Builders of presses, lifts and mobile machines start, stop and reverse cylinders and motors from a 24 V controller. They need a solenoid directional spool valve for a standard size 10 station: four ways, three positions. When power fails, it must return to centre by itself and block every port. Fitters need to shift it by hand without power, and to change a burnt-out coil without opening the oil circuit.

The valve sits on ISO 4401-05 subplates, held by four M6 x 40 bolts that clamp 30 mm. Valves stand side by side at 80 mm pitch. Cable plugs follow EN 175301-803 form A. Customers wire them with either two single 0.5 mm² leads or a three-core cable of 6 to 8.5 mm.

The maker is a medium-sized hydraulics firm with its own machining, grinding, assembly and oil test benches. It buys from foundries, forges, press shops, plastics and rubber moulders, extruders, platers, spring makers and electronics assemblers.

| Need | Target or limit |
|---|---|
| Volume | 10,000 a year |
| Factory cost | at most €110 |
| Pressure | 315 bar at P, A and B; 210 bar at T |
| Flow switched at 315 bar | at least 100 L/min |
| Leakage past one closed edge, 315 bar, 30 mPa·s | at most 0.1 L/min |
| Supply | 24 V DC, at most 40 W, continuous |
| Switching time | 80 ms on, 50 ms off |
| Hand shifting, tank up to 10 bar, no flow | at most 150 N |
| Length, height with plugs | 330 mm, 120 mm |
| Mass | at most 7 kg |
| Protection, plugs fitted | IP65 |
| Oil | mineral, -20 to 70 °C |

# The design

**1. What the spool has to overcome**

I size for 120 L/min, a fifth over the brief. The oil crosses two edges in series. The worst moment comes when they take the whole 315 bar between them, 157 bar each. The jet then runs at √(2 × 15.7 MPa / 870) = 190 m/s. With a contraction of 0.7, a 16 mm spool is 0.3 mm into its opening: 0.002 / (0.7 × 190) = 15 mm², over a 50 mm circumference.

Each edge pulls the spool shut with 870 × 0.002 × 190 × 0.36 = 120 N. The solenoid must beat this and the spring, on a hot coil.

**2. One stage, moved directly**

A pilot stage would supply ample force. But a pilot valve on top of a 72 mm body has 48 mm left under the height limit, too little for even a 45 mm coil with a 28 mm plug. It also adds a second spool and body to the cost. I let the solenoid push the spool directly and reduce the flow force instead.

**3. Spool and bore**

- The stroke is 3 mm each way: 1 mm of overlap, then 2 mm of opening. That gives π × 16 × 2 = 100 mm² at each supply edge, and about 90 at each tank edge, where the neck's slanted wall narrows the gap.
- Plain tank necks lose. At 100 L/min both edges pull, 2 × 99 N, and the spring adds 41 N: 239 N against about 149 N available. I shape each tank neck as a bucket that turns the return jet along the axis. I estimate that it cancels its own edge's force and gives back 30 N, which leaves 90 N at 120 L/min.
- The lands seal by fit alone, 8 microns on the diameter. One edge leaks π × 16 × 0.004³ × 31.5 / (12 × 30×10⁻⁹ × 1) = 280 mm³/s, or 0.017 L/min. Each hardened 100Cr6 spool is ground to its own honed bore, which is cheaper than holding both to interchangeable limits.

**4. Finding centre without power**

A spring and a loose pad stand at each end. Both pads rest on body shoulders and hold the spool between them. The 1.8 mm wire, 16.2 mm mean diameter and 3.5 active coils give 7.2 N/mm: 32 N fitted, 54 N shifted, and 42 N at the flow-force peak. The solenoid therefore needs 90 + 42 = 132 N there.

**5. Keeping 210 bar off the push pin**

A dry solenoid needs a sliding seal on its pin. Tank pressure on a 6 mm pin is 21 × 28.3 = 594 N, far more than the magnet gives. So the armature runs in oil, inside a closed tube, with equal pressure all round.

- **Tube:** mild steel pole, stainless ring, mild steel guide tube and end plug, 31 mm outside. The non-magnetic ring forces the flux across the working gap. It is weakest just past the pole's tip, where its cone is still 25.2 mm wide: 103 MPa of hoop stress, and with 21 MPa of pressure 124 MPa, against a yield of at least 205 for 304.
- **End weld:** 9.5 kN over 254 mm² is 37 MPa.
- **Thread:** pressure pulls with 21 × π/4 × 27.4² = 12.4 kN. Tightening the oiled M27 thread to 80 Nm gives about 80 / (0.15 × 0.027) = 20 kN of preload, and still 15 kN if scatter takes a quarter. A quarter too much puts 25 kN on the 176 mm² of the pole's thread relief: 142 MPa, against a yield of 235.
- **Armature:** it travels 3.3 mm, of which 0.3 mm is play. It enters the pole's collar after 1.3 mm, just as the ports begin to open. A 0.5 mm brass shim keeps it from sticking.

I estimate a hot pull of 149 N at the flow-force peak, against the 132 N needed, still to be measured.

**6. A coil that comes off dry**

The coil slides over the tube and is held by a hand nut. It has 1,683 turns of 0.54 mm wire: 232 m at 0.0751 ohm/m is 17.4 ohms, or 33 W at 20 °C. A start at -20 °C takes 33 / 0.84 = 39.3 W. Wire of 0.55 mm would pull 7% harder, but take 34 / 0.84 = 40.5 W there, over the limit. The can, 63 mm across, fits the 80 mm pitch. A pin in the front washer enters the body and keeps the plug upright.

A plug on the coil's axis, behind the nut, would add at least 28 mm a side: 292 + 56 = 348 mm, over the limit, and it would cover the hand override. It goes on top.

**7. Shifting by hand**

A brass pin in each end plug crosses 4 mm of free travel, then pushes the armature. With 10 bar in the tank it needs 54 + 28 = 82 N plus the friction of its O-ring. Its end lies below the plug's face, safe from knocks.

**8. Five chambers in one block**

The body is 92 x 70 x 72 mm, in ductile iron. Drilled galleries in a steel block would need cross-holes and plugs to join the two tank chambers over the top. One sand core forms all five chambers and that bridge, so cost decides for casting. The edges that meter oil are machined afterwards. I estimate 185 MPa at most in the galleries, against a yield of 320 MPa; a pressure-cycle test must confirm it.

**9. Two kinds of wiring, one plug**

The grommet seals two leads. Its middle tears out for a cable, so one plug serves both. A lamp board across the coil shows which side is live and absorbs the switch-off surge; the model has only the bare board, without these components yet.

**10. How the pieces are made**

| Pieces | Process | What it asks |
|---|---|---|
| Body | sand cast, milled, honed | draft, machining stock, a supported core |
| Spool; push pin | turned; headed; both ground | grinding stock, sharp metering edges |
| Override pin | turned from bar | an open groove for its O-ring |
| Tube parts | turned, brazed, laser welded | 20° cones, a backing spigot |
| Armature | turned, ground, nickel plated | a vented pin seat |
| Can | turned from tube, slotted | bored washer seats |
| Pads, shims, washers, blades, contacts, nameplate | stamped, the nameplate's burn sign coined in; the front washer's pin hole drilled | webs wider than the sheet is thick |
| Bobbin, terminal block, nuts, housing, carrier | injection moulded | draft, even walls |
| Coil casing | transfer moulded round the coil | a mandrel, ribs that centre the bobbin |
| Grommet; gasket | pressed; die cut | a thin tear-out web; wide webs between slots |

Bought as standard parts: O-rings, screws, threaded inserts, spring pins, clamp plates, sealing washers, rivets. Suppliers make the springs and populated lamp boards to drawing. Both solenoids and plugs are identical, so each tool serves both ends.

**11. Order of assembly**

1. Braze pole, ring and guide tube. Load shim, armature with push pin, and end plug with override pin; weld.
2. Wind the bobbin, add terminal block and blades, solder. Press earth blade and rear washer into the can, slide in the bobbin, press in the front washer, overmould, then fit the locating pin.
3. Oil the spool and slide it into its own body. Add pads, springs and the tubes with their O-rings.
4. Fit face rings, coils, coil rings and nuts.
5. Load the carriers, pass the leads through the housings and wire them, snap on the housings, tighten the glands, and screw the plugs onto their gaskets.
6. Test, rivet on the nameplate, fit the port rings.

**12. Check against the brief**

| Target | Verdict |
|---|---|
| ISO 4401-05, 30 mm clamped | met: 11.2 mm ports at the standard's places, bolts at 54 x 46 mm, 30 mm under their heads |
| 80 mm pitch | met: 70 mm wide |
| Length, height | met: 292 of 330 mm, and 107 of 120 mm |
| Mass | met: about 6.0 of 7 kg |
| 24 V, 40 W | met with wire of nominal size: 33 W at 20 °C, and 33 / 0.84 = 39.3 W in a start at -20 °C. Wire at the thick end of its tolerance can pass 40 W, so each coil has to measure at least 17.2 ohms at 20 °C: 24² / (17.2 × 0.84) = 39.9 W in that start |
| Continuous duty | to be tested |
| 315 / 210 bar | tube about 1.7 to first yield by calculation; body and tube to be tested |
| 100 L/min | to be tested |
| Leakage | 0.017 L/min centred, about 0.04 with the spool to one side; to be tested on each valve |
| Switching time | to be tested; estimated 60 and 30 ms |
| Return to centre without power | to be tested; the springs still push with 32 N at centre |
| Hand force | 82 N plus ring friction; to be tested |
| Coil change with the oil closed in | met: the coil's 31.3 mm bore slides off the closed 31 mm tube |
| Form A plug, both wirings | met in size: 6.3 x 0.8 mm blades, the live pair 18 mm apart, and an 11 mm throat for the 8.5 mm cable; sealing to be tested |
| IP65, oil range | to be tested |
| 10,000 a year | not shown; machine and bench hours per valve have to be set against the maker's capacity |
| €110 | not costed; suppliers' quotes and the maker's own hours have to be added up. The single core, matched spools, stamped parts and identical ends serve it |

**Trade-offs and open points**

- The flow limit rests on the buckets. If they only cancel their own edge's force, a hot coil switches about 108 L/min. If they do nothing, about 55, and the valve misses its target. Flow force and hot pull have to be measured before release; if the valve falls short, the buckets' angles must change.
- Hand shifting gets heavy with tank pressure: at 210 bar the pin alone needs 594 N.
- A close fit still leaks, so a loaded cylinder creeps at centre. Where the load could come down on someone, I don't release the valve for use without a leak-free seat valve at the cylinder's port, sprung shut and opened by its own solenoid. It must also open by hand, from clear of the load, or nobody could lower it when power fails.
- A spool fits only its own body.
- The cans get hot in continuous duty. The nameplate between them warns of burns with the hot-surface sign of ISO 7010: black lines, sunk 0.15 mm, in a triangle printed yellow. The instructions must ask for a guard on the machine, open to the air, wherever people can reach the valve.

The seat valve and the guard belong to the customer's machine and must suit its cylinder and its access. The instructions must call for both; the model includes neither. The buyer has yet to say whether both will be fitted, so the creeping load and the hot cans stay open.

design.py (build123d, millimetres) builds the pieces and their assembly, and ends with product, the parts list, where each made piece names the folder of its shop programs. Its other words: bodies: what moves as one, the first standing still; joins: how the copies of a body hold; joints: a tree, each at 0 in the pose drawn; flexible: thin and springy; stops: copies that meet at the end of a range; followers: pushed along until they touch; springs: their two ends; order: each copy with the way it comes from, and how far; show: about six seconds of the product at work; stands: false if it is held, hung or bolted down; mounted: what a wall, door or bench holds; pushed: stays until it is moved on; part_of: the larger machine; yearly: how many are made in a year; spec: the ratings, loads, sizes and flows of such a product; harnesses: wires and cables with their ends, holds and runs, cut to length. Part 1 of 2:

FILE: design.py
"""Size 10 solenoid directional spool valve: four ways, three positions, closed centre, 24 V DC."""
from math import cos, radians, sin, sqrt, tan

from build123d import *


# Body
BODY_L, BODY_W, BODY_H, AXIS_Z = 92, 70, 72, 40
BOLT_X, BOLT_Y, BOLT_D, CBORE_D = 54, 46, 6.6, 11  # ISO 4401-05 (NG10)
CLAMP_H = 30  # under the heads of M6 x 40 bolts
ISO_PORTS = {"P": (27, 6.3), "A": (16.7, 21.4), "B": (37.3, 21.4), "TA": (3.2, 32.5), "TB": (50.8, 32.5)}  # ISO 4401-05
PORTS = {name: (BOLT_X / 2 - x, y - BOLT_Y / 2) for name, (x, y) in ISO_PORTS.items()}
PORT_D, SEAT_D, SEAT_H, PORT_RING = 11.2, 15.8, 1.4, (12.42, 1.78)  # AS568-014 rings
PORT_DEEP, P_DEEP, LEG_Z = 21, 28, 24
RECESS_L, RECESS_H, RECESS_Z, RECESS_DEEP, RECESS_SLOPE = 62, 17, 16, 3, 25
BORE_D, BORE_LEAD, SHOULDER_X = 16, 0.5, 31
CHAMBER_D, CHAMBER_W, CHAMBER_PITCH, LEG_W, CORE_R, BLEND_R = 26, 6, 11.5, 18, 2.8, 5
CHAMBERS = {name: (k - 2) * CHAMBER_PITCH for k, name in enumerate(["TB", "B", "P", "A", "TA"])}
METER_D, METER_W, TANK_EDGE, TANK_CUT = 20, 8, 19, 4.5  # machined grooves at A and B, and the machined edge of each tank chamber
BRIDGE_RISE, BRIDGE_H, BRIDGE_W, BRIDGE_R = 18, 8, 15, 4  # joins both tank chambers
DRAIN_D, DRAIN_R = 2.5, 11  # from each spring room to tank
NOSE_D, PITCH, TAP_DEEP, MOUTH_D, MOUTH_DEEP, MOUTH_LEAD = 27, 1.5, 12.5, 27.4, 2.8, 1  # M27 x 1.5
LEAD_IN = 30  # degrees to the axis, wherever a seal, the spool or a coil is led on
PEG_D, PEG_L, PEG_OUT, PEG_R, PEG_HOLE, PEG_DEEP = 3, 8, 3, 23, 4, 5
TRENCH_D, TRENCH_W, TRENCH_DEEP = 56, 2, 1.2  # the O-ring behind each coil is stretched into this groove
BITE = 0.1  # of a rivet's knurl in its hole; the spring pin, 3.4 when free, is drawn closed to the same
ROOM_DEEP = BODY_L / 2 - SHOULDER_X

# Nameplate
PLATE_L, PLATE_W, TAB_L, TAB_W, PLATE_T, PLATE_R, TAB_R = 62, 23.5, 31.5, 42, 0.5, 0.6, 2.5
RIVETS = [(-28, -8.7), (28, 8.7)]
SIGN_AT, SIGN_R, SIGN_LINE, SIGN_DEEP = (0, 7), 12, 1.4, 0.15  # warns of the hot cans on both sides
RIVET_D, RIVET_HEAD, RIVET_L, RIVET_DEEP, PLATE_HOLE = 2, 4.5, 4, 4.5, 2.3

# Spool and centring
STROKE, OVERLAP = 3, 1
SPOOL_PLAY = 0.008  # on the diameter: each spool is ground to match its own honed bore
SPOOL_D, NECK_D, NECK_R, STUB_L, END_LAND = BORE_D - SPOOL_PLAY, 10, 1, 10, 5
BUCKET_IN, BUCKET_OUT, BUCKET_R = 70, 35, 3  # each tank neck turns the return jet along the axis, whose recoil offsets the flow force
LAND_W = METER_W + 2 * OVERLAP
LANDS = [(CHAMBER_PITCH - LAND_W / 2, CHAMBER_PITCH + LAND_W / 2), (SHOULDER_X - END_LAND, SHOULDER_X)]
BALANCE_W, BALANCE_DEEP = 0.5, 0.4
BALANCE_AT = sorted(CHAMBER_PITCH + s * (LAND_W / 2 - 1.3 - k) for s in (1, -1) for k in range(3))  # three in each sealing length
SPOOL_END = SHOULDER_X + STUB_L
PAD_D, PAD_BORE, PAD_T = 20, 11, 1.5
SPRING_D, SPRING_WIRE, SPRING_COILS, SPRING_FREE, SPRING_L = 18, 1.8, 3.5, 26, 21.5

# Core tube; _AT sizes run outward from the body's end face
TUBE_D, TUBE_BORE, COLLAR_BORE, THREAD_LEAD, EDGE = 31, 24, 24.2, 1, 0.5
NOSE_L, RELIEF_D, RELIEF_L, POCKET_D, PIN_BORE = 10, 24.2, 3, 19, 7
POCKET_AT = PAD_T + SPRING_L - ROOM_DEEP
FLATS, FLATS_AT, FLATS_L = 27, 6, 10
POLE_AT, TIP_AT, GUIDE_AT, SEAM_AT = 28, 30.5, 36.5, 78
SCARF, TIP_D, SOCKET_D = 20, 25.2, 30.4  # the brazed cones stand upright in the furnace, and stay shut and centred as the ring grows
CONE_L, SCARF_L = [(d - TIP_D) / 2 / tan(radians(SCARF)) for d in (TUBE_D, SOCKET_D)]
SOCKET_L = (SOCKET_D - COLLAR_BORE) / 2 / tan(radians(SCARF))
RING_AT, RING_L = TIP_AT - SCARF_L, GUIDE_AT - TIP_AT + 2 * SCARF_L
GUIDE_L = SEAM_AT - GUIDE_AT
END_L, END_IN, END_COLLAR, END_THREAD, END_RELIEF = 19.5, 6, 6, 30, 27.8  # M30 x 1.5
SEAM_D, SEAM_LAND, SPIGOT_D = END_THREAD, 1.5, TUBE_BORE - 0.03  # a square butt on a backing spigot; its bead stays under the tube's size
SEAM_RAMP, END_RAMP = [step / 2 / tan(radians(LEAD_IN)) for step in (TUBE_D - SEAM_D, SEAM_D - END_RELIEF)]
SHIM_D, SHIM_BORE, SHIM_T = 14, 6.2, 0.5
PIN_D, PIN_PRESS, PIN_IN, PIN_LEAD = 6, 0.03, 12, 0.8  # pressed home to the flat floor of its seat, which sets the stroke
OVERRIDE_D, OVERRIDE_BORE, OVERRIDE_L, HEAD_D, HEAD_L, FREE_TRAVEL = 5.95, 6, 25, 10, 2, 4
GROOVE_D, GROOVE_W, GROOVE_Z = 3.6, 2, 20
NICKEL, ARM_PLAY = 0.06, 0.04  # the non-magnetic bearing layer keeps the armature's iron near the middle of the bore
ARM_D, OIL_D, OIL_R = TUBE_BORE - ARM_PLAY - 2 * NICKEL, 3.5, 9
PIN_PLAY = 0.3
PULL = STROKE + PIN_PLAY
PAD_ROOM = ROOM_DEEP - NOSE_L - PAD_T  # a pad would meet the pole after this; the armature stops sooner
ARM_AT = POLE_AT + SHIM_T + PULL
ARM_L = SEAM_AT - END_IN - HEAD_L - FREE_TRAVEL - ARM_AT
PIN_AT = STUB_L - ROOM_DEEP + PIN_PLAY
PIN_L = ARM_AT + PIN_IN - PIN_AT

# Coil
CAN_D, CAN_L, CAN_R = 63, 73, 2.5
CAN_BORE, WASHER_SEAT, WASHER_PRESS, WASHER_T, COIL_BORE = 56.8, 57.5, 0.06, 5, 31.3
SLOT_L, SLOT_W, EARTH_HOLE, SPOT_D, SPOT_DEEP = 32, 12, 2.5, 8, 1.6  # in the can, under the connector base
FLANGE_D, FLANGE_T, FLANGE_DRAFT, BOBBIN_BORE, BARREL_D, BARREL_R = 54, 2, 2, 31.9, 33.8, 0.6
RIB_X, RIB_W, EAR_TOP = 20, 3, 29.5  # ribs centre the bobbin in the can; two ears key it in the slot and hold the terminal block
LEAD_SLOT, LEAD_WALL, LEAD_OUT = 1.2, 0.95, 1.75  # the start of the wire lies in a groove of the front flange
VOLTS, COIL_WATTS, TURNS, WIRE_D = 24, 33, 17 * 99, 0.54  # layers x turns, 0.58 over the enamel, under a wrap of tape
WASHER_D, BOBBIN_L = WASHER_SEAT + WASHER_PRESS, CAN_L - 2 * WASHER_T
BASE_L, BASE_W, BASE_TOP, BASE_R, PLUG_AT = 34, 32, 37.5, 3, 17
BLADE_W, BLADE_T, BLADE_R, BLADE_UP = 6.3, 0.8, 9, 11  # EN 175301-803 form A
BLADE_TIP, KEY_D, KEY_DOWN, BLADE_DOWN = 1, 2, 2.5, 9.5
BLOCK_L, BLOCK_W, TOWER_L, TOWER_H, BLADE_POCKET = 24, 9, 2.8, 3.5, (BLADE_T, BLADE_W - 0.04)  # each blade fills its pocket
EARTH_DOWN, TANG_W, TANG_L = BASE_TOP - CAN_D / 2 + SPOT_DEEP, 2.45, 2.8  # the tang's corners bite into the earth hole
INSERT_D, INSERT_L, INSERT_HOLE = 4, 5, 7  # M3

# Coil nut
NUT_L, NUT_D, NUT_COLLAR_D, NUT_STEP_D, NUT_TIP_D, NUT_HOLE = 27, 44.5, 42, 39, 37.5, 24
NUT_COLLAR, NUT_RIBS, NUT_CONE, NUT_STEP, NUT_LIP = 5.5, 16, 20.5, 22.5, 1.6
FLUTES, FLUTE_R, FLUTE_DEEP, NUT_BAND = 12, 4.2, 2.6, 1.5
NUT_BORE, NUT_PLAIN, NUT_SEAT_D = 31.6, 14.5, 35.2  # a 45 degree seat wedges the O-ring against tube and coil
CORING, CORING_R, CORING_DEEP = (4.4, 1.6), 19.2, 14  # a pocket under each rib

# Plug, EN 175301-803 form A; heights run up from the housing's rim
DRAFT = 0.5
PLUG_W, PLUG_H, PLUG_R, PLUG_WALL, TRAY_DEEP, BOSS_D = 28, 28, 2.5, 1.5, 1.2, 9
PLUG_IN, ROOF_Z = PLUG_W - 2 * PLUG_WALL, PLUG_H - TRAY_DEEP - PLUG_WALL
ROOF_R = PLUG_WALL / 2  # inside, where walls and boss meet the roof
SCREW_D, SCREW_L, SCREW_SEAT, SCREW_HOLE, SCREW_RECESS = 3, 32, 25, 3.4, 6.2
SEAL_D, SEAL_BORE, SEAL_T = 6, 3.2, 0.5  # ISO 7092 washer in nylon
GRIPS, LABEL = [(10.5, 16), (12.5, 12), (14.5, 8)], (4.5, 12.5, 4.5)
GLAND_Z, GLAND_D, GLAND_END = 16, 22, 29
PG_D, PG_PITCH = 18.6, 1.41  # Pg 11
GROMMET_X, GROMMET_D, GROMMET_L, GROMMET_BORE, LEAD_Y, THROAT_D = 14.5, 17, 6, 1.7, 1.5, 11
GROMMET_FREE = 7.5  # before the gland nut squeezes it
CABLE_D, BUNG_D, BUNG_WEB = 8, 7, 0.6  # the middle that seals the two leads tears out for a three-core cable of 6 to 8.5
THRUST_D, THRUST_BORE, THRUST_T = 16.6, 11, 0.8
GLAND_THREAD, GLAND_SHANK, GLAND_COLLAR_D, GLAND_HEAD, GLAND_AF, GLAND_BORE = 8.2, 9, 20.5, 4.5, 19.5, 14
GASKET_T, GASKET_SLOT, GASKET_HOLE = 1.5, (7.5, 3), 4
SOLE_Z = 0.3  # the rim sinks so far into the gasket before the carrier's sole bears on it
CARRIER_W, CARRIER_H, CARRIER_FLOOR, POST_D = 24.8, 15, 1.5, 5.6
DENT_D, NIB_X, NIB_H, NIB_DRAFT = 8, -12.2, 0.65, 5  # the carrier's nib snaps into a dent in the wall opposite the gland
PRY, PRY_Y = (1.8, 4, 3), 7  # a notch to lever that wall off the nib
FLARE = 0.8  # room round each blade at the mouth of its slot
CONTACT_Z, TERMINAL_Z, TAIL_Z = 1.5, 18.3, 22.8
CONTACT_W, CONTACT_T, CONTACT_L, BARB_W, BARB_Y, SOCKET_W = 4.4, 0.6, 19.5, 5.2, 12, 5
FORK_L, FORK_W, FORK_GAP = 10.5, 2, 0.5
TAIL_W, TAIL_L, TAIL_R, TERMINAL_D, COLLAR_H = 1.4, 10.5, 1.2, 3, 0.8  # M3 terminal
CLAMP_W, CLAMP_T, CLAMP_GAP = 6, 0.6, 0.6  # contact, clamp plate, screw and carrier shut in a wire of up to 1.5 mm2
BOARD_L, BOARD_W, BOARD_T, BOARD_Y, BOARD_Z, BOARD_HOLE = 22.4, 11.8, 1, 7.8, 13, 1.6

# Leads: net, terminal, slant there, grommet hole, free length and way inside, the same outside, tip
LOOP_R, LOOP_X = 5, (45.5, 37.5)
LOOP = [(LOOP_X[a > 180] + LOOP_R * sin(radians(a)), 1 - a / 120, -LOOP_R * cos(radians(a))) for a in range(15, 360, 30)]
LEADS = [("+24V", BLADE_R, 0.2, LEAD_Y, [3.6], [57, (36, 3.5, -2), (50, 4, -2)], (75, 2, -1)),
         ("0V", -BLADE_R, -1.2, -LEAD_Y, [24.3, (0, -4, 0)], [104, (30, 0, -2), (39, 1, -4.5), *LOOP, (52, -2, -4)], (73, -1, -4.5))]

POINT = tan(radians(20)) / 2  # length of a 140 degree drill's point, in diameters
BOTTOM = (Align.CENTER, Align.CENTER, Align.MIN)
CUT = Mode.SUBTRACT


def rod(d, z0, z1, mode=Mode.ADD):
    """A cylinder on the z axis of the part being built."""
    with Locations((0, 0, z0)):
        Cylinder(d / 2, z1 - z0, align=BOTTOM, mode=mode)


def drafted(d, z0, z1, mode=Mode.ADD, draft=DRAFT):
    """The same, narrowing from z0 toward z1."""
    with Locations(Plane((0, 0, z0), z_dir=(0, 0, z1 - z0))):
        Cone(d / 2, d / 2 - abs(z1 - z0) * tan(radians(draft)), abs(z1 - z0), align=BOTTOM, mode=mode)


def drilled(d, depth, at, along):
    """A blind hole that ends in the drill's point."""
    mouth = Plane(at, z_dir=along)
    with Locations(mouth):
        Cylinder(d / 2, depth, align=BOTTOM, mode=CUT)
    with Locations(mouth.offset(depth)):
        Cone(d / 2, 0, POINT * d, align=BOTTOM, mode=CUT)


def rims(part, *places):
    """The round edges at each (diameter, z)."""
    return [e for e in part.edges().filter_by(GeomType.CIRCLE) for d, z in places
            if abs(e.radius - d / 2) < 1e-3 and (e.arc_center - Vector(0, 0, z)).length < 1e-3]


def ring(d, bore, length):
    with BuildPart() as part:
        rod(d, 0, length)
        Hole(bore / 2)
    return part.part


def chamber(name):
    """A cored ring round the bore, blended into a leg toward its port."""
    y = PORTS[name][1]
    axis, foot = Vector(0, AXIS_Z), Vector(y, P_DEEP) if name == "P" else Vector(y / 2, LEG_Z if name in "AB" else PORT_DEEP)
    with BuildPart() as part:
        with BuildSketch(Plane.YZ.offset(CHAMBERS[name] - CHAMBER_W / 2)) as outline:
            with Locations(axis):
                Circle(CHAMBER_D / 2)
            SlotCenterPoint((axis + foot) / 2, foot, LEG_W)
            on_ring = outline.vertices().filter_by(lambda v: abs((Vector(v) - axis).length - CHAMBER_D / 2) < 1e-3)
            fillet(on_ring.sort_by_distance(foot)[:2], BLEND_R)
        extrude(amount=CHAMBER_W)
        fillet(part.faces().filter_by(Axis.X).edges(), CORE_R)
    return part.part


def bridge():
    with BuildPart() as part:
        with BuildSketch(Plane.XZ.shift_origin((0, 0, AXIS_Z))):
            RectangleRounded(4 * CHAMBER_PITCH + CHAMBER_W, 2 * (BRIDGE_RISE + BRIDGE_H), BRIDGE_R + BRIDGE_H)
            RectangleRounded(4 * CHAMBER_PITCH - CHAMBER_W, 2 * BRIDGE_RISE, BRIDGE_R, mode=CUT)
        extrude(amount=BRIDGE_W / 2, both=True)
        fillet(part.faces().filter_by(Axis.Y).edges(), CORE_R)
        split(bisect_by=Plane.XY.offset(AXIS_Z))
    return part.part


def galleries():
    return [*map(chamber, CHAMBERS), bridge()]


def recesses(stock=0):
    """The cast panel in each side, carried on through any machining stock."""
    grow = stock * tan(radians(RECESS_SLOPE))
    with BuildPart() as part:
        with BuildSketch(Plane.XZ.offset(BODY_W / 2 + stock)):
            with Locations((0, RECESS_Z)):
                RectangleRounded(RECESS_L + 2 * grow, RECESS_H + 2 * grow, 3 + grow)
        extrude(amount=-RECESS_DEEP - stock, taper=RECESS_SLOPE)
        fillet(part.faces().sort_by(Axis.Y)[-1].edges(), 1)
        mirror(about=Plane.XZ)
    return part.part


def make_body():
    trench = ring(TRENCH_D + TRENCH_W, TRENCH_D - TRENCH_W, TRENCH_DEEP)
    with BuildPart() as part:
        Box(BODY_L, BODY_W, BODY_H, align=BOTTOM)
        add([*galleries(), recesses()], mode=CUT)
        with Locations((0, 0, BODY_H)), GridLocations(BOLT_X, BOLT_Y, 2, 2):
            CounterBoreHole(BOLT_D / 2, CBORE_D / 2, BODY_H - CLAMP_H)
        for name, (x, y) in PORTS.items():
            drilled(PORT_D, P_DEEP if name == "P" else PORT_DEEP, (x, y, 0), (0, 0, 1))
        with Locations(*PORTS.values()):
            rod(SEAT_D, 0, SEAT_H, CUT)
        for x, y in RIVETS:
            drilled(RIVET_D, RIVET_DEEP, (x, y, BODY_H), (0, 0, -1))
        for side in (1, -1):
            x, inward = side * BODY_L / 2, (-side, 0, 0)
            with Locations(Plane((x, 0, AXIS_Z), z_dir=inward)):
                for d, depth in (MOUTH_D, MOUTH_DEEP), (NOSE_D, TAP_DEEP), (NOSE_D - PITCH, ROOM_DEEP), (BORE_D, BODY_L / 2):
                    rod(d, 0, depth, CUT)
                for d, depth, length in (MOUTH_D, 0, MOUTH_LEAD), (BORE_D, ROOM_DEEP, BORE_LEAD):
                    drafted(d + 2 * length * tan(radians(LEAD_IN)), depth, depth + length, CUT, LEAD_IN)
                rod(METER_D, BODY_L / 2 - TANK_EDGE - TANK_CUT, BODY_L / 2 - TANK_EDGE, CUT)
                add(trench, mode=CUT)
            with Locations(Plane((side * CHAMBER_PITCH, 0, AXIS_Z), z_dir=inward)):
                Cylinder(METER_D / 2, METER_W, mode=CUT)
            drilled(DRAIN_D, BODY_L / 2 - CHAMBERS["TA"], (x, 0, AXIS_Z + DRAIN_R), inward)
            drilled(PEG_HOLE, PEG_DEEP, (x, 0, AXIS_Z - PEG_R), inward)
    return part.part


def bucket():
    """The section of a tank neck as (radius, z): metering edge, the corner that is rounded, and lip."""
    edge, lip = LANDS[0][1], LANDS[1][0]
    run_in, run_out = [1 / tan(radians(angle)) for angle in (BUCKET_IN, BUCKET_OUT)]
    depth = (lip - edge) / (run_in + run_out)
    return [(SPOOL_D / 2, edge), (SPOOL_D / 2 - depth, edge + depth * run_in), (SPOOL_D / 2, lip)]


def make_spool():
    with BuildPart() as part:
        rod(NECK_D, 0, SPOOL_END)
        rod(SPOOL_D, LANDS[0][0], SHOULDER_X - BORE_LEAD)
        drafted(SPOOL_D, SHOULDER_X - BORE_LEAD, SHOULDER_X, draft=LEAD_IN)
        fillet(rims(part, (NECK_D, LANDS[0][0])), NECK_R)
        fillet(rims(part, (NECK_D, SHOULDER_X)), EDGE)
        chamfer(rims(part, (NECK_D, SPOOL_END)), EDGE)
        with BuildSketch(Plane.XZ) as section:
            Polygon(*reversed(bucket()), align=None)
            fillet(section.vertices().sort_by(Axis.X)[0], BUCKET_R)
            with Locations(*[(SPOOL_D / 2, z) for z in BALANCE_AT]):
                Rectangle(2 * BALANCE_DEEP, BALANCE_W)
        revolve(axis=Axis.Z, mode=CUT)
        mirror(about=Plane.XY)
    return part.part


def make_spring_pad():
    return ring(PAD_D, PAD_BORE, PAD_T)


def make_centring_spring():
    return ring(SPRING_D, SPRING_D - 2 * SPRING_WIRE, SPRING_L)  # the room that the fitted coils take


def make_nameplate():
    with BuildPart() as part:
        with BuildSketch() as outline:
            RectangleRounded(PLATE_L, PLATE_W, PLATE_R)
            Rectangle(TAB_L, TAB_W)
            fillet([v for v in outline.vertices() if abs(abs(v.X) - TAB_L / 2) < 1e-3], TAB_R)
            with Locations(*RIVETS):
                Circle(PLATE_HOLE / 2, mode=CUT)
        extrude(amount=PLATE_T)
        wave = [(sin(radians(45 * k)) / 2, k / 2 - 1.6) for k in range(9)]
        with BuildSketch(Plane.XY.offset(PLATE_T)):  # the hot-surface sign of ISO 7010: three waves over a bar, in a triangle
            with Locations(SIGN_AT):
                for r, mode in (SIGN_R, Mode.ADD), (SIGN_R - 2 * SIGN_LINE, CUT):
                    Polygon(*[(r * sin(radians(a)), r * cos(radians(a))) for a in (0, 240, 120)], align=None, mode=mode)
                with Locations((0, -3.1)):
                    Rectangle(9, 1)
                with GridLocations(2.6, 0, 3, 1):
                    Polygon(*[(x + 0.5, y) for x, y in wave], *[(x - 0.5, y) for x, y in reversed(wave)], align=None)
        extrude(amount=-SIGN_DEEP, mode=CUT)
    return part.part


def make_pole():
    with BuildPart() as part:
        rod(NOSE_D, -NOSE_L, -RELIEF_L)
        rod(RELIEF_D, -RELIEF_L, 0)
        rod(TUBE_D, 0, TIP_AT - CONE_L)
        drafted(TUBE_D, TIP_AT - CONE_L, TIP_AT, draft=SCARF)
        chamfer(rims(part, (NOSE_D, -NOSE_L)), THREAD_LEAD)
        rod(POCKET_D, -NOSE_L, POCKET_AT, CUT)
        rod(COLLAR_BORE, POLE_AT, TIP_AT, CUT)  # the collar brings the pull up where the ports open
        Hole(PIN_BORE / 2)
        with Locations((0, 0, FLATS_AT)), GridLocations(FLATS + TUBE_D, 0, 2, 1):
            Box(TUBE_D, TUBE_D, FLATS_L, align=BOTTOM, mode=CUT)
    return part.part


def make_gap_ring():
    with BuildPart() as part:
        add(ring(TUBE_D, COLLAR_BORE, RING_L))
        for z0, z1 in (0, SOCKET_L), (RING_L, RING_L - SOCKET_L):
            drafted(SOCKET_D, z0, z1, CUT, SCARF)
    return part.part


def make_guide_tube():
    land = GUIDE_L - SEAM_LAND
    with BuildPart() as part:
        drafted(TUBE_D, CONE_L, 0, draft=SCARF)
        rod(TUBE_D, CONE_L, land - SEAM_RAMP)
        drafted(TUBE_D, land - SEAM_RAMP, land, draft=LEAD_IN)
        rod(SEAM_D, land, GUIDE_L)
        Hole(TUBE_BORE / 2)
    return part.part


def make_end_plug():
    with BuildPart() as part:
        rod(SPIGOT_D, -END_IN, 0)
        rod(SEAM_D, 0, END_COLLAR - END_RAMP)
        drafted(SEAM_D, END_COLLAR - END_RAMP, END_COLLAR, draft=LEAD_IN)
        rod(END_RELIEF, END_COLLAR, END_COLLAR + RELIEF_L)
        rod(END_THREAD, END_COLLAR + RELIEF_L, END_L)
        Hole(OVERRIDE_BORE / 2)
        chamfer(rims(part, (END_THREAD, END_L)), THREAD_LEAD)
        chamfer(rims(part, (OVERRIDE_BORE, -END_IN)), EDGE)  # lead-in for the O-ring
    return part.part


def make_armature():
    with BuildPart() as part:
        rod(ARM_D, 0, ARM_L)
        chamfer(rims(part, (ARM_D, 0), (ARM_D, ARM_L)), EDGE)
        rod(PIN_D, 0, PIN_IN, CUT)
        with GridLocations(OIL_R, 0, 3, 1):
            Hole(OIL_D / 2)  # the middle one vents the pin's seat
    return part.part


def make_push_pin():
    with BuildPart() as part:
        rod(PIN_D + PIN_PRESS, 0, PIN_L)
        chamfer(part.edges().filter_by(GeomType.CIRCLE), PIN_LEAD)
    return part.part


def make_shim():
    return ring(SHIM_D, SHIM_BORE, SHIM_T)


def make_override_pin():
    with BuildPart() as part:
        rod(HEAD_D, -HEAD_L, 0)
        rod(OVERRIDE_D, 0, GROOVE_Z)
        rod(GROOVE_D, GROOVE_Z, GROOVE_Z + GROOVE_W)
        rod(OVERRIDE_D, GROOVE_Z + GROOVE_W, OVERRIDE_L)
        chamfer(rims(part, (OVERRIDE_D, OVERRIDE_L)), EDGE)
    return part.part


def top_of_coil(height):
    """A plane under the middle of the plug, at this height over the coil's axis; its x runs along the axis."""
    return Plane((0, height, PLUG_AT), x_dir=(0, 0, 1), z_dir=(0, 1, 0))


def can_openings():
    """The slot that the terminals slide along, and the spot-faced hole for the earth blade's tang."""
    with BuildPart() as part:
        with BuildSketch(top_of_coil(0)):
            with Locations((SLOT_L - SLOT_W / 2 - PLUG_AT, 0)):
                Circle(SLOT_W / 2)
                Rectangle(SLOT_L - SLOT_W / 2, SLOT_W, align=(Align.MAX, Align.CENTER))
            with Locations(POLE_EARTH):
                Circle(EARTH_HOLE / 2)
        extrude(amount=CAN_D / 2)
        with Locations(top_of_coil(CAN_D / 2).location * POLE_EARTH):
            rod(SPOT_D, -SPOT_DEEP, 0)
    return part.part


def make_coil_can():
    with BuildPart() as part:
        add(ring(CAN_D, CAN_BORE, CAN_L))
        for z in 0, CAN_L - WASHER_T:
            rod(WASHER_SEAT, z, z + WASHER_T, CUT)
        fillet(rims(part, (CAN_D, CAN_L)), CAN_R)
        add(can_openings(), mode=CUT)
    return part.part


def make_rear_washer():
    return ring(WASHER_D, COIL_BORE, WASHER_T)


def make_front_washer():
    with BuildPart() as part:
        add(make_rear_washer())
        with Locations((0, -PEG_R)):
            Hole(PEG_D / 2)
    return part.part


def winding_room(d):
    """The room between the bobbin's drafted flanges, out to this diameter."""
    rim = FLANGE_T - (d - BARREL_D) / 2 * tan(radians(FLANGE_DRAFT))
    with BuildPart() as part:
        with BuildSketch(Plane.XZ) as section:
            Polygon((BARREL_D / 2, FLANGE_T), (d / 2, rim), (d / 2, BOBBIN_L - rim), (BARREL_D / 2, BOBBIN_L - FLANGE_T), align=None)
            fillet(section.vertices().group_by(Axis.X)[0], BARREL_R)
        revolve(axis=Axis.Z)
    return part.part


def make_bobbin():
    with BuildPart() as part:
        with BuildSketch():
            with GridLocations(2 * RIB_X, 0, 2, 1):
                Rectangle(RIB_W, CAN_BORE)
            Circle(CAN_BORE / 2, mode=Mode.INTERSECT)
            Circle(FLANGE_D / 2)
        extrude(amount=BOBBIN_L)
        with GridLocations((SLOT_W + BLOCK_W) / 2, 0, 2, 1):
            Box((SLOT_W - BLOCK_W) / 2, EAR_TOP, FLANGE_T, align=(Align.CENTER, Align.MIN, Align.MIN))
        add(winding_room(CAN_D), mode=CUT)
        with BuildSketch(Plane.XZ.offset(-BARREL_D / 2 - 0.2)):
            with Locations((0, LEAD_WALL)):
                Rectangle(LEAD_SLOT, FLANGE_T + BARREL_R - LEAD_WALL, align=(Align.CENTER, Align.MIN))
        extrude(amount=BARREL_D / 2 - EAR_TOP, taper=-DRAFT, mode=CUT)
        for z in 0, BOBBIN_L:
            drafted(BOBBIN_BORE, z, BOBBIN_L / 2, CUT)
    return part.part


def make_winding():
    """The taped turns; the start of the wire is led up along the near blade, and its finish along the far one."""
    floor, top = BASE_TOP - BLADE_DOWN, BASE_TOP - KEY_DOWN - KEY_D / 2 - 0.2
    with BuildPart() as part:
        add(winding_room(FLANGE_D))
        for side, foot in (-1, BARREL_D / 2 + WIRE_D), (1, FLANGE_D / 2 - WIRE_D):
            blade = PLUG_AT - WASHER_T + side * BLADE_R
            rise, face = blade + side * LEAD_OUT, blade + side * (BLADE_T + WIRE_D - 0.05) / 2
            with BuildLine():
                FilletPolyline((0, foot, blade), (0, foot, rise), (0, floor, rise), (0, floor + 2, face), (0, top, face), radius=1)
            with BuildSketch(Plane((0, foot, blade))):
                Circle(WIRE_D / 2)
            sweep()
    return part.part


def make_terminal_block():
    """A saddle on the winding, with a blind pocket for each live blade and a notch for each end of the wire."""
    with BuildPart() as part:
        Box(BLOCK_L, BLOCK_W, TOWER_H, align=(Align.CENTER, Align.CENTER, Align.MAX))
        with Locations((0, 0, BLADE_DOWN - BASE_TOP)):
            Cylinder(FLANGE_D / 2, BLOCK_L, rotation=(0, 90, 0), mode=CUT)
        with BuildSketch():
            with Locations(POLE_1, POLE_2):
                Rectangle(TOWER_L, BLOCK_W)
        extrude(amount=TOWER_H, taper=DRAFT)
        with BuildSketch(Plane.XY.offset(TOWER_H)):
            with Locations(POLE_1, POLE_2):
                Rectangle(*BLADE_POCKET)
        extrude(amount=-TOWER_H, taper=DRAFT, mode=CUT)
        with BuildSketch(Plane.XY.offset(TOWER_H)):
            with GridLocations(BLOCK_L, 0, 2, 1):
                Rectangle(BLOCK_L - 2 * BLADE_R - BLADE_T + 0.2, LEAD_SLOT)
        extrude(amount=-2 * TOWER_H, taper=DRAFT, mode=CUT)
    return part.part


def both_sides(half):
    """A closed outline from its right half."""
    return half + [(-x, *rest) for x, *rest in reversed(half)]


BLADE_TOP = [(BLADE_W / 2, BLADE_UP - BLADE_TIP), (BLADE_W / 2 - BLADE_TIP, BLADE_UP)]
LIVE_OUTLINE = both_sides([(BLADE_W / 2 - 0.3, -BLADE_DOWN), (BLADE_W / 2, EDGE - BLADE_DOWN), *BLADE_TOP])
EARTH_OUTLINE = both_sides([(TANG_W / 2 - 0.3, -EARTH_DOWN - TANG_L), (TANG_W / 2, EDGE - EARTH_DOWN - TANG_L), (TANG_W / 2, -EARTH_DOWN),
                            (BLADE_W / 2, -EARTH_DOWN), *BLADE_TOP])


def make_blade(outline=LIVE_OUTLINE):
    with BuildPart() as part:
        with BuildSketch():
            Polygon(*outline, align=None)
            with Locations((0, -KEY_DOWN)):
                Circle(KEY_D / 2, mode=CUT)  # keys it in the casing
        extrude(amount=BLADE_T / 2, both=True)
    return part.part


def make_earth_blade():
    return make_blade(EARTH_OUTLINE)


# The three poles of the connector and its empty fourth place, about the plug's screw
POLE_1, POLE_2, POLE_EARTH, POLE_EMPTY = [Rot(Z=angle) * Pos(BLADE_R, 0) for angle in (0, 180, 90, 270)]
ON_BASE = top_of_coil(BASE_TOP).location


def moulded_in():
    """What the casing is moulded round inside the can and the base."""
    blades = (POLE_1, LIVE_OUTLINE), (POLE_2, LIVE_OUTLINE), (POLE_EARTH, EARTH_OUTLINE)
    return [Pos(Z=WASHER_T) * make_bobbin(), Pos(Z=WASHER_T) * make_winding(), ON_BASE * Pos(Z=-BLADE_DOWN) * make_terminal_block(),
            *[ON_BASE * at * Plane.YZ.location * make_blade(outline) for at, outline in blades]]


def connector_base():
    with BuildPart() as part:
        foot = sqrt(CAN_D**2 - BASE_W**2) / 2 - 1
        with BuildSketch(top_of_coil(foot)) as outline:
            Rectangle(BASE_L, BASE_W)
            fillet(outline.vertices().group_by(Axis.X)[-1], BASE_R)
        extrude(amount=BASE_TOP - foot, taper=1)
        chamfer(part.faces().sort_by(Axis.Y)[-1].edges(), 0.5)
    return part.part


def make_coil_casing():
    with BuildPart() as part:
        add(connector_base())
        rod(CAN_D, 0, CAN_L, CUT)
        add(can_openings())
        rod(CAN_BORE, WASHER_T, CAN_L - WASHER_T)
        rod(WASHER_SEAT, 0, WASHER_T, CUT)
        rod(FLANGE_D, 0, CAN_L, CUT)
        for piece in moulded_in():
            add(piece, mode=CUT)
        with Locations(ON_BASE):
            CounterBoreHole(SCREW_D / 2, INSERT_D / 2, INSERT_L, INSERT_HOLE)
            with Locations(POLE_1, POLE_2), Locations((0, 0, -BLADE_DOWN)):
                Box(BLADE_T, BLADE_W, EDGE, align=BOTTOM, mode=CUT)  # the blades shut their pockets against the melt
    return part.part


def rib_pockets():
    with BuildPart() as part:
        with BuildSketch():
            with PolarLocations(CORING_R, FLUTES):
                SlotOverall(*CORING, rotation=90)
        extrude(amount=CORING_DEEP, taper=DRAFT)
    return part.part


def make_coil_nut():
    with BuildPart() as part:
        drafted(NUT_D, NUT_COLLAR, NUT_RIBS, draft=1)
        with Locations((0, 0, NUT_RIBS)):
            Cone(NUT_D / 2 - (NUT_RIBS - NUT_COLLAR) * tan(radians(1)), NUT_STEP_D / 2, NUT_CONE - NUT_RIBS, align=BOTTOM)
        with PolarLocations(NUT_D / 2 - FLUTE_DEEP + FLUTE_R, FLUTES, start_angle=180 / FLUTES):
            drafted(2 * FLUTE_R, NUT_CONE, NUT_COLLAR + NUT_BAND, CUT, draft=1)
        for d, z0, z1 in (NUT_COLLAR_D, NUT_COLLAR, 0), (NUT_STEP_D, NUT_CONE, NUT_STEP), (NUT_TIP_D, NUT_STEP, NUT_L):
            drafted(d, z0, z1, draft=1)
        fillet(part.edges().sort_by(Axis.Z)[-1], EDGE)
        drafted(NUT_SEAT_D, 0, (NUT_SEAT_D - TUBE_D) / 2, CUT, draft=45)
        drafted(NUT_BORE, 0, NUT_PLAIN, CUT, draft=1)
        rod(END_THREAD, 0, NUT_L - NUT_LIP, CUT)
        Hole(NUT_HOLE / 2)
        add(rib_pockets(), mode=CUT)
    return part.part


GLAND_AXIS = Plane.YZ.shift_origin((0, 0, GLAND_Z))


def plug_hollow():
    with BuildPart() as part:
        with BuildSketch():
            RectangleRounded(PLUG_IN, PLUG_IN, PLUG_R - PLUG_WALL)
        extrude(amount=ROOF_Z, taper=DRAFT)
        fillet(part.faces().sort_by(Axis.Z)[-1].edges(), ROOF_R)
    return part.part


def make_plug_housing():
    with BuildPart() as part:
        with BuildSketch():
            RectangleRounded(PLUG_W, PLUG_W, PLUG_R)
        extrude(amount=PLUG_H, taper=DRAFT)
        fillet(part.faces().sort_by(Axis.Z)[-1].edges(), 0.6)
        with BuildSketch(Plane((0, -PLUG_W / 2, 0), x_dir=(1, 0, 0), z_dir=(0, -1, tan(radians(DRAFT))))):
            with Locations((0, LABEL[0])):
                RectangleRounded(*LABEL[1:], 0.8)
            for z, length in GRIPS:
                with Locations((0, z)):
                    SlotOverall(length, 1)
        mirror(extrude(amount=0.2), about=Plane.XZ)
        with BuildSketch(Plane.XY.offset(PLUG_H)):
            RectangleRounded(PLUG_IN - 0.5, PLUG_IN - 0.5, 1)
            Circle(BOSS_D / 2, mode=CUT)
            for angle in 45, -45:
                Rectangle(2 * PLUG_W, 1, rotation=angle, mode=CUT)
        extrude(amount=-TRAY_DEEP, mode=CUT)
        with Locations(GLAND_AXIS):
            drafted(GLAND_D, PLUG_IN / 2, GLAND_END)
        add(plug_hollow(), mode=CUT)
        rod(BOSS_D, SCREW_SEAT - PLUG_WALL, PLUG_H - TRAY_DEEP)
        fillet(rims(part, (BOSS_D, ROOF_Z)), ROOF_R)
        with Locations((0, 0, PLUG_H)):
            CounterBoreHole(SCREW_HOLE / 2, SCREW_RECESS / 2, PLUG_H - SCREW_SEAT)
        with Locations(GLAND_AXIS):
            rod(PG_D, GROMMET_X + GROMMET_L - 1.5, GLAND_END, CUT)
            drafted(GROMMET_D + 0.2, GLAND_END, GROMMET_X, CUT)
            rod(THROAT_D, PLUG_IN / 2 - 1, GROMMET_X, CUT)
            drafted(DENT_D, NIB_X, NIB_X - NIB_H, CUT, NIB_DRAFT)
    return part.part


def sole_recesses():
    """In the carrier's sole: a funnel for each blade, and the pry notch."""
    with BuildPart() as part:
        with BuildSketch(Plane.XY.offset(SOLE_Z)):
            with Locations(POLE_1, POLE_2, POLE_EARTH):
                Rectangle(BLADE_T + 2 * FLARE, BLADE_W + 2 * FLARE)
        extrude(amount=CARRIER_FLOOR - SOLE_Z, taper=LEAD_IN)
        with Locations((-CARRIER_W / 2, PRY_Y)):
            Box(*PRY, align=BOTTOM)
    return part.part


def nib():
    """Fills the foot of the housing's dent, and slopes back to the carrier's top as a lead-in."""
    with BuildPart() as part:
        with Locations(GLAND_AXIS):
            drafted(DENT_D - 0.2, NIB_X, NIB_X - NIB_H, draft=NIB_DRAFT)
        split(bisect_by=Plane((NIB_X, 0, CARRIER_H), z_dir=(1, 0, -tan(radians(LEAD_IN)))))
    return part.part


def make_contact_carrier():
    """Its fourth side has no slot, so the plug goes on one way only."""
    with BuildPart() as part:
        with BuildSketch(Plane.XY.offset(SOLE_Z)):
            RectangleRounded(CARRIER_W, CARRIER_W, 1.2)
        extrude(amount=CARRIER_H - SOLE_Z, taper=DRAFT)
        add(nib())
        with BuildSketch(Plane.XY.offset(CARRIER_H)):
            Circle(5)
            with GridLocations(15.4, 15.4, 2, 2):
                RectangleRounded(6.4, 6.4, 1)
            with Locations((0, -8.7)):
                RectangleRounded(6, 4.4, 1)
            with Locations(POLE_1, POLE_2, POLE_EARTH):
                Rectangle(SOCKET_W, CONTACT_T + 0.4)
        extrude(amount=CARRIER_FLOOR - CARRIER_H, taper=DRAFT, mode=CUT)
        with BuildSketch(Plane.XY.offset(CARRIER_H)):
            with Locations(POLE_1, POLE_2, POLE_EARTH):
                Rectangle(BLADE_T + 0.6, BLADE_W + 0.7)
        extrude(amount=-CARRIER_H, taper=DRAFT, mode=CUT)
        with Locations((0, -BOARD_Y - BOARD_T / 2, BOARD_Z)):
            Box(BOARD_L + 0.3, BOARD_T + 0.15, BOARD_W, align=BOTTOM, mode=CUT)
        add(sole_recesses(), mode=CUT)
        drafted(POST_D + 0.4, CARRIER_FLOOR, SCREW_SEAT - PLUG_WALL)
        drafted(SCREW_HOLE + 0.4, 0, SCREW_SEAT, CUT)
    return part.part


def contact_outline(tail=0):
    """Two tapered tines with a lead-in, a barb on each edge, the terminal's plate, and a solder tail of this flat length."""
    edge, shoulder = CONTACT_W / 2, CARRIER_H - CONTACT_Z
    half = [(FORK_W / 2, FORK_L), (FORK_W / 2 + 0.5, 3), (FORK_GAP / 2, 2), (FORK_GAP / 2, 1.5), (1, 0), (edge, 0),
            (edge, FORK_L), (BARB_W / 2, BARB_Y), (BARB_W / 2, shoulder), (CLAMP_W / 2, shoulder), (CLAMP_W / 2, CONTACT_L)]
    return both_sides(half + ([(TAIL_W / 2, CONTACT_L), (TAIL_W / 2, CONTACT_L + tail)] if tail else []))


def make_earth_contact():
    with BuildPart() as part:
        with BuildSketch():
            Polygon(*contact_outline(), align=None)
        extrude(amount=CONTACT_T)
        with Locations((0, TERMINAL_Z - CONTACT_Z)):
            rod(TERMINAL_D + CONTACT_T, CONTACT_T, CONTACT_T + COLLAR_H)
            Hole(TERMINAL_D / 2)
    return part.part


def make_contact():
    with BuildPart() as part:
        add(make_earth_contact())
        y, z = TAIL_Z - CONTACT_Z, CONTACT_T / 2
        with BuildLine():
            FilletPolyline((0, CONTACT_L, z), (0, y, z), (0, y, TAIL_L), radius=TAIL_R + CONTACT_T / 2)
        with BuildSketch(Plane((0, CONTACT_L, z), x_dir=(1, 0, 0), z_dir=(0, 1, 0))):
            Rectangle(TAIL_W, CONTACT_T)
        sweep()
    return part.part


def make_lamp_board():
    with BuildPart() as part:
        Box(BOARD_L, BOARD_W, BOARD_T, align=(Align.CENTER, Align.MIN, Align.MIN))
        with Locations((0, TAIL_Z - BOARD_Z)), GridLocations(2 * BLADE_R, 0, 2, 1):
            Hole(BOARD_HOLE / 2)
    return part.part


def make_plug_gasket():
    """It fits any way round; the slot with no blade takes the gate scars of casing and carrier."""
    with BuildPart() as part:
        with BuildSketch():
            RectangleRounded(PLUG_W, PLUG_W, PLUG_R)
            Circle(GASKET_HOLE / 2, mode=CUT)
            with Locations(POLE_1, POLE_2, POLE_EARTH, POLE_EMPTY):
                SlotOverall(*GASKET_SLOT, rotation=90, mode=CUT)
        extrude(amount=GASKET_T)
    return part.part


def make_grommet():
    with BuildPart() as part:
        rod(GROMMET_D, 0, GROMMET_FREE)
        chamfer(rims(part, (GROMMET_D, 0)), EDGE)
        add(ring(CABLE_D, BUNG_D, GROMMET_FREE - BUNG_WEB), mode=CUT)
        with GridLocations(2 * LEAD_Y, 0, 2, 1):
            Hole(GROMMET_BORE / 2)
    return part.part


def make_gland_washer():
    return ring(THRUST_D, THRUST_BORE, THRUST_T)


def make_gland_nut():
    with BuildPart() as part:
        with BuildSketch(Plane.XY.offset(GLAND_SHANK)):
            RegularPolygon(GLAND_AF / 2, 6, major_radius=False)
        extrude(amount=GLAND_HEAD, taper=1)
        with PolarLocations(GLAND_AF / sqrt(3) + 0.3, 6):
            drafted(3, GLAND_SHANK + GLAND_HEAD, GLAND_SHANK, CUT, draft=1)
        rod(GLAND_COLLAR_D, GLAND_THREAD, GLAND_SHANK)
        rod(PG_D, 0, GLAND_THREAD)
        chamfer(rims(part, (PG_D, 0)), 0.7)
        drafted(GLAND_BORE, GLAND_SHANK + GLAND_HEAD, 0, CUT)
    return part.part


def make_o_ring(bore, cord):
    with BuildPart() as part:
        Torus((bore + cord) / 2, cord / 2)  # drawn free; its groove squeezes it by 18 to 21%
    return part.part


def make_screw(d, length, head_d, head_h):
    """ISO 7045 pan head with a cross recess."""
    with BuildPart() as part:
        rod(d, -length, 0)
        rod(head_d, 0, head_h)
        fillet(rims(part, (head_d, head_h)), head_h / 2)
        with BuildSketch(Plane.XY.offset(head_h)):
            Rectangle(d, d / 4)
            Rectangle(d / 4, d)
        extrude(amount=-d / 2, mode=CUT)
    return part.part


def make_clamp_plate():
    with BuildPart() as part:
        Box(CLAMP_W, CLAMP_W, CLAMP_T, align=BOTTOM)
        Hole(TERMINAL_D / 2 + 0.1)
    return part.part


def make_screw_seal():
    return ring(SEAL_D, SEAL_BORE, SEAL_T)


def make_rivet():
    with BuildPart() as part:
        rod(RIVET_D + BITE, -RIVET_L, 0)
        rod(RIVET_HEAD, 0, 0.8)
        fillet(rims(part, (RIVET_HEAD, 0.8)), 0.6)
        with Locations((0, 0, 0.8)):
            CounterSinkHole(0.6, 1.3, depth=2)
    return part.part


def make_locating_pin():
    with BuildPart() as part:
        add(ring(PEG_D + BITE, PEG_D - 1.2, PEG_L))
        chamfer(rims(part, (PEG_D + BITE, 0), (PEG_D + BITE, PEG_L)), 0.3)
        Box(PEG_D, 0.3, PEG_L, align=(Align.MIN, Align.CENTER, Align.MIN), mode=CUT)
    return part.part


def make_threaded_insert():
    with BuildPart() as part:
        rod(INSERT_D, -INSERT_L, 0)
        Hole(SCREW_D / 2)
    return part.part

# Places: solenoid a stands at +x beside port A, solenoid b is the same turned half round
SPOOL_AXIS = Pos(Z=AXIS_Z) * Plane.YZ.location
ENDS = [Rot(Z=angle) * SPOOL_AXIS * Pos(Z=BODY_L / 2) for angle in (0, 180)]
BASES = [end * ON_BASE for end in ENDS]
PLUGS = [base * Pos(Z=GASKET_T - SOLE_Z) for base in BASES]
GLANDS = [plug * GLAND_AXIS.location * Pos(Z=GROMMET_X) for plug in PLUGS]
UPRIGHT = Pos(0, CONTACT_T / 2, CONTACT_Z) * Plane.XZ.location
TERMINALS = [Pos(BLADE_R, 0) * UPRIGHT, Pos(-BLADE_R, 0) * UPRIGHT, POLE_EARTH * UPRIGHT]
UNDER_HEAD = Pos(0, TERMINAL_Z - CONTACT_Z, -CLAMP_GAP) * Rot(X=180)

if __name__ == "__main__":
    pad, spring, rivet = make_spring_pad(), make_centring_spring(), make_rivet()
    pole, gap_ring, guide_tube, end_plug = make_pole(), make_gap_ring(), make_guide_tube(), make_end_plug()
    armature, push_pin, shim, override_pin = make_armature(), make_push_pin(), make_shim(), make_override_pin()
    can, front_washer, rear_washer, peg = make_coil_can(), make_front_washer(), make_rear_washer(), make_locating_pin()
    bobbin, winding, casing, coil_nut = make_bobbin(), make_winding(), make_coil_casing(), make_coil_nut()
    blade, earth_blade, insert = make_blade(), make_earth_blade(), make_threaded_insert()
    housing, carrier, board, gasket = make_plug_housing(), make_contact_carrier(), make_lamp_board(), make_plug_gasket()
    contact, earth_contact = make_contact(), make_earth_contact()
    grommet, gland_washer, gland_nut = make_grommet(), make_gland_washer(), make_gland_nut()
    plug_screw, terminal_screw = make_screw(SCREW_D, SCREW_L, 5.6, 2.4), make_screw(TERMINAL_D, 4, 5.6, 2.4)
    port_ring, tube_ring, override_ring, coil_ring = make_o_ring(*PORT_RING), make_o_ring(24, 2), make_o_ring(3.5, 1.5), make_o_ring(30.5, 1.5)
    face_ring, screw_seal, block, clamp_plate = make_o_ring(53, 1.5), make_screw_seal(), make_terminal_block(), make_clamp_plate()
    assembly = Compound(children=[
        Location() * make_body(),  # Body-1
        SPOOL_AXIS * make_spool(),  # Spool-1
        Pos(Z=BODY_H) * make_nameplate(),  # Nameplate-1
        *[Pos(x, y, BODY_H + PLATE_T) * rivet for x, y in RIVETS],  # Rivet
        *[Pos(x, y, SEAT_H - PORT_RING[1] / 2) * port_ring for x, y in PORTS.values()],  # Port O-ring
        *[end * Pos(Z=-ROOM_DEEP) * pad for end in ENDS],  # Spring pad
        *[end * Pos(Z=PAD_T - ROOM_DEEP) * spring for end in ENDS],  # Centring spring
        *[end * pole for end in ENDS],  # Pole
        *[end * Pos(Z=-MOUTH_DEEP / 2) * tube_ring for end in ENDS],  # Tube O-ring
        *[end * Pos(Z=RING_AT) * gap_ring for end in ENDS],  # Gap ring
        *[end * Pos(Z=GUIDE_AT) * guide_tube for end in ENDS],  # Guide tube
        *[end * Pos(Z=SEAM_AT) * end_plug for end in ENDS],  # End plug
        *[end * Pos(Z=ARM_AT) * armature for end in ENDS],  # Armature
        *[end * Pos(Z=PIN_AT) * push_pin for end in ENDS],  # Push pin
        *[end * Pos(Z=ARM_AT - SHIM_T) * shim for end in ENDS],  # Shim
        *[end * Pos(Z=SEAM_AT - END_IN) * override_pin for end in ENDS],  # Override pin
        *[end * Pos(Z=SEAM_AT - END_IN + GROOVE_Z + GROOVE_W / 2) * override_ring for end in ENDS],  # Override O-ring
        *[end * Pos(Z=-TRENCH_DEEP / 2) * face_ring for end in ENDS],  # Face O-ring
        *[end * can for end in ENDS],  # Coil can
        *[end * front_washer for end in ENDS],  # Front washer
        *[end * Pos(Z=CAN_L - WASHER_T) * rear_washer for end in ENDS],  # Rear washer
        *[end * Pos(0, -PEG_R, -PEG_OUT) * peg for end in ENDS],  # Locating pin
        *[end * Pos(Z=WASHER_T) * bobbin for end in ENDS],  # Bobbin
        *[end * Pos(Z=WASHER_T) * winding for end in ENDS],  # Winding
        *[end * casing for end in ENDS],  # Coil casing
        *[base * Pos(Z=-BLADE_DOWN) * block for base in BASES],  # Terminal block
        *[base * at * Plane.YZ.location * blade for base in BASES for at in (POLE_1, POLE_2)],  # Blade
        *[base * POLE_EARTH * Plane.YZ.location * earth_blade for base in BASES],  # Earth blade
        *[base * insert for base in BASES],  # Threaded insert
        *[end * Pos(Z=CAN_L + 0.65) * coil_ring for end in ENDS],  # Coil O-ring
        *[end * Pos(Z=CAN_L) * coil_nut for end in ENDS],  # Coil nut
        *[base * gasket for base in BASES],  # Plug gasket
        *[plug * housing for plug in PLUGS],  # Plug housing
        *[plug * carrier for plug in PLUGS],  # Contact carrier
        *[plug * at * contact for plug in PLUGS for at in TERMINALS[:2]],  # Contact
        *[plug * TERMINALS[2] * earth_contact for plug in PLUGS],  # Earth contact
        *[plug * at * UNDER_HEAD * clamp_plate for plug in PLUGS for at in TERMINALS],  # Clamp plate
        *[plug * at * UNDER_HEAD * Pos(Z=CLAMP_T) * terminal_screw for plug in PLUGS for at in TERMINALS],  # Terminal screw
        *[plug * Pos(0, -BOARD_Y, BOARD_Z) * Plane.XZ.location * board for plug in PLUGS],  # Lamp board
        *[plug * Pos(Z=SCREW_SEAT) * screw_seal for plug in PLUGS],  # Screw seal
        *[plug * Pos(Z=SCREW_SEAT + SEAL_T) * plug_screw for plug in PLUGS],  # Plug screw
        *[gland * grommet for gland in GLANDS],  # Grommet
        *[gland * Pos(Z=GROMMET_L) * gland_washer for gland in GLANDS],  # Gland washer
        *[gland * Pos(Z=GROMMET_L + THRUST_T) * gland_nut for gland in GLANDS],  # Gland nut
    ])


def thread(male, d, pitch, start, end):
    return {"male": male, "d": d, "pitch": pitch, "from": list(start), "to": list(end)}


FORKS = "Contact", "Earth contact"  # each blade spreads the tines of its fork
THREADS = {
    "Body": [thread(False, NOSE_D, PITCH, (s * (BODY_L / 2 - MOUTH_DEEP), 0, AXIS_Z), (s * (BODY_L / 2 - TAP_DEEP), 0, AXIS_Z)) for s in (1, -1)],
    "Pole": [thread(True, NOSE_D, PITCH, (0, 0, -NOSE_L), (0, 0, -RELIEF_L))],
    "End plug": [thread(True, END_THREAD, PITCH, (0, 0, END_COLLAR + RELIEF_L), (0, 0, END_L))],
    "Coil nut": [thread(False, END_THREAD, PITCH, (0, 0, NUT_PLAIN), (0, 0, NUT_L - NUT_LIP))],
    "Plug housing": [thread(False, PG_D, PG_PITCH, (GLAND_END, 0, GLAND_Z), (GROMMET_X + GROMMET_L - 1.5, 0, GLAND_Z))],
    "Gland nut": [thread(True, PG_D, PG_PITCH, (0, 0, 0), (0, 0, GLAND_THREAD))],
    **{name: [thread(False, TERMINAL_D, 0.5, (0, TERMINAL_Z - CONTACT_Z, 0), (0, TERMINAL_Z - CONTACT_Z, CONTACT_T + COLLAR_H))]
       for name in FORKS},
}
MADE = {
    "Body": ("ductile iron", "#1f62a8 paint"),  # GJS-500-7
    "Spool": ("bearing steel 100Cr6", "steel"),
    "Nameplate": ("aluminium 5052-H32", "#303232 paint"),  # the burn sign's sunk lines are black, the ground between them is printed yellow
    "Spring pad": ("steel DC01", "steel"),
    "Centring spring": ("spring steel", "steel"),
    "Pole": ("mild steel S235", "zinc steel"),
    "Gap ring": ("stainless steel 304", "stainless steel"),
    "Guide tube": ("mild steel S235", "zinc steel"),
    "End plug": ("mild steel S235", "zinc steel"),
    "Armature": ("free-cutting steel 11SMnPb30", "nickel"),
    "Push pin": ("stainless steel 304", "stainless steel"),
    "Shim": ("brass C260", "brass"),
    "Override pin": ("brass C360", "brass"),
    "Coil can": ("mild steel S235", "zinc steel"),
    "Front washer": ("mild steel S235", "zinc steel"),
    "Rear washer": ("mild steel S235", "zinc steel"),
    "Bobbin": ("PA6-GF30", "black plastic"),
    "Winding": ("copper winding", "copper"),
    "Terminal block": ("PA6-GF30", "black plastic"),
    "Coil casing": ("BMC", "#242424 plastic"),
    "Blade": ("brass C260", "tin"),
    "Earth blade": ("brass C260", "tin"),
    "Coil nut": ("PA6-GF30", "#2c2c2c plastic"),
    "Plug gasket": ("rubber NBR", "black rubber"),
    "Plug housing": ("PC", "clear"),
    "Contact carrier": ("PA6 V0", "black plastic"),
    "Contact": ("brass C260", "tin"),
    "Earth contact": ("brass C260", "tin"),
    "Lamp board": ("FR4", "black plastic"),
    "Grommet": ("rubber NBR", "light grey rubber"),
    "Gland washer": ("steel DC01", "zinc steel"),
    "Gland nut": ("PA6", "#ff5f1f plastic"),
}
BOUGHT = {
    "Port O-ring": "ORING 12.42x1.78", "Tube O-ring": "ORING 24x2", "Override O-ring": "ORING 3.5x1.5", "Coil O-ring": "ORING 30.5x1.5",
    "Face O-ring": "ORING 53x1.5", "Terminal screw": "ISO7045 M3x4",
    "Plug screw": "ISO7045 M3x32",  # a connector fixing screw: this head, in a length outside the ISO series
    "Threaded insert": "INSERT M3x5",
}
OTHER = {"a": "b", "b": "a"}
SIDES = [(1, "a", 1), (2, "b", -1)]  # copy number, solenoid, outward along x


def point(place, x=0, y=0, z=0):
    return [round(v, 3) for v in (place * Pos(x, y, z)).position]


def put(*copies, way, travel):
    return {"put": list(copies), "from": way, "travel": travel}
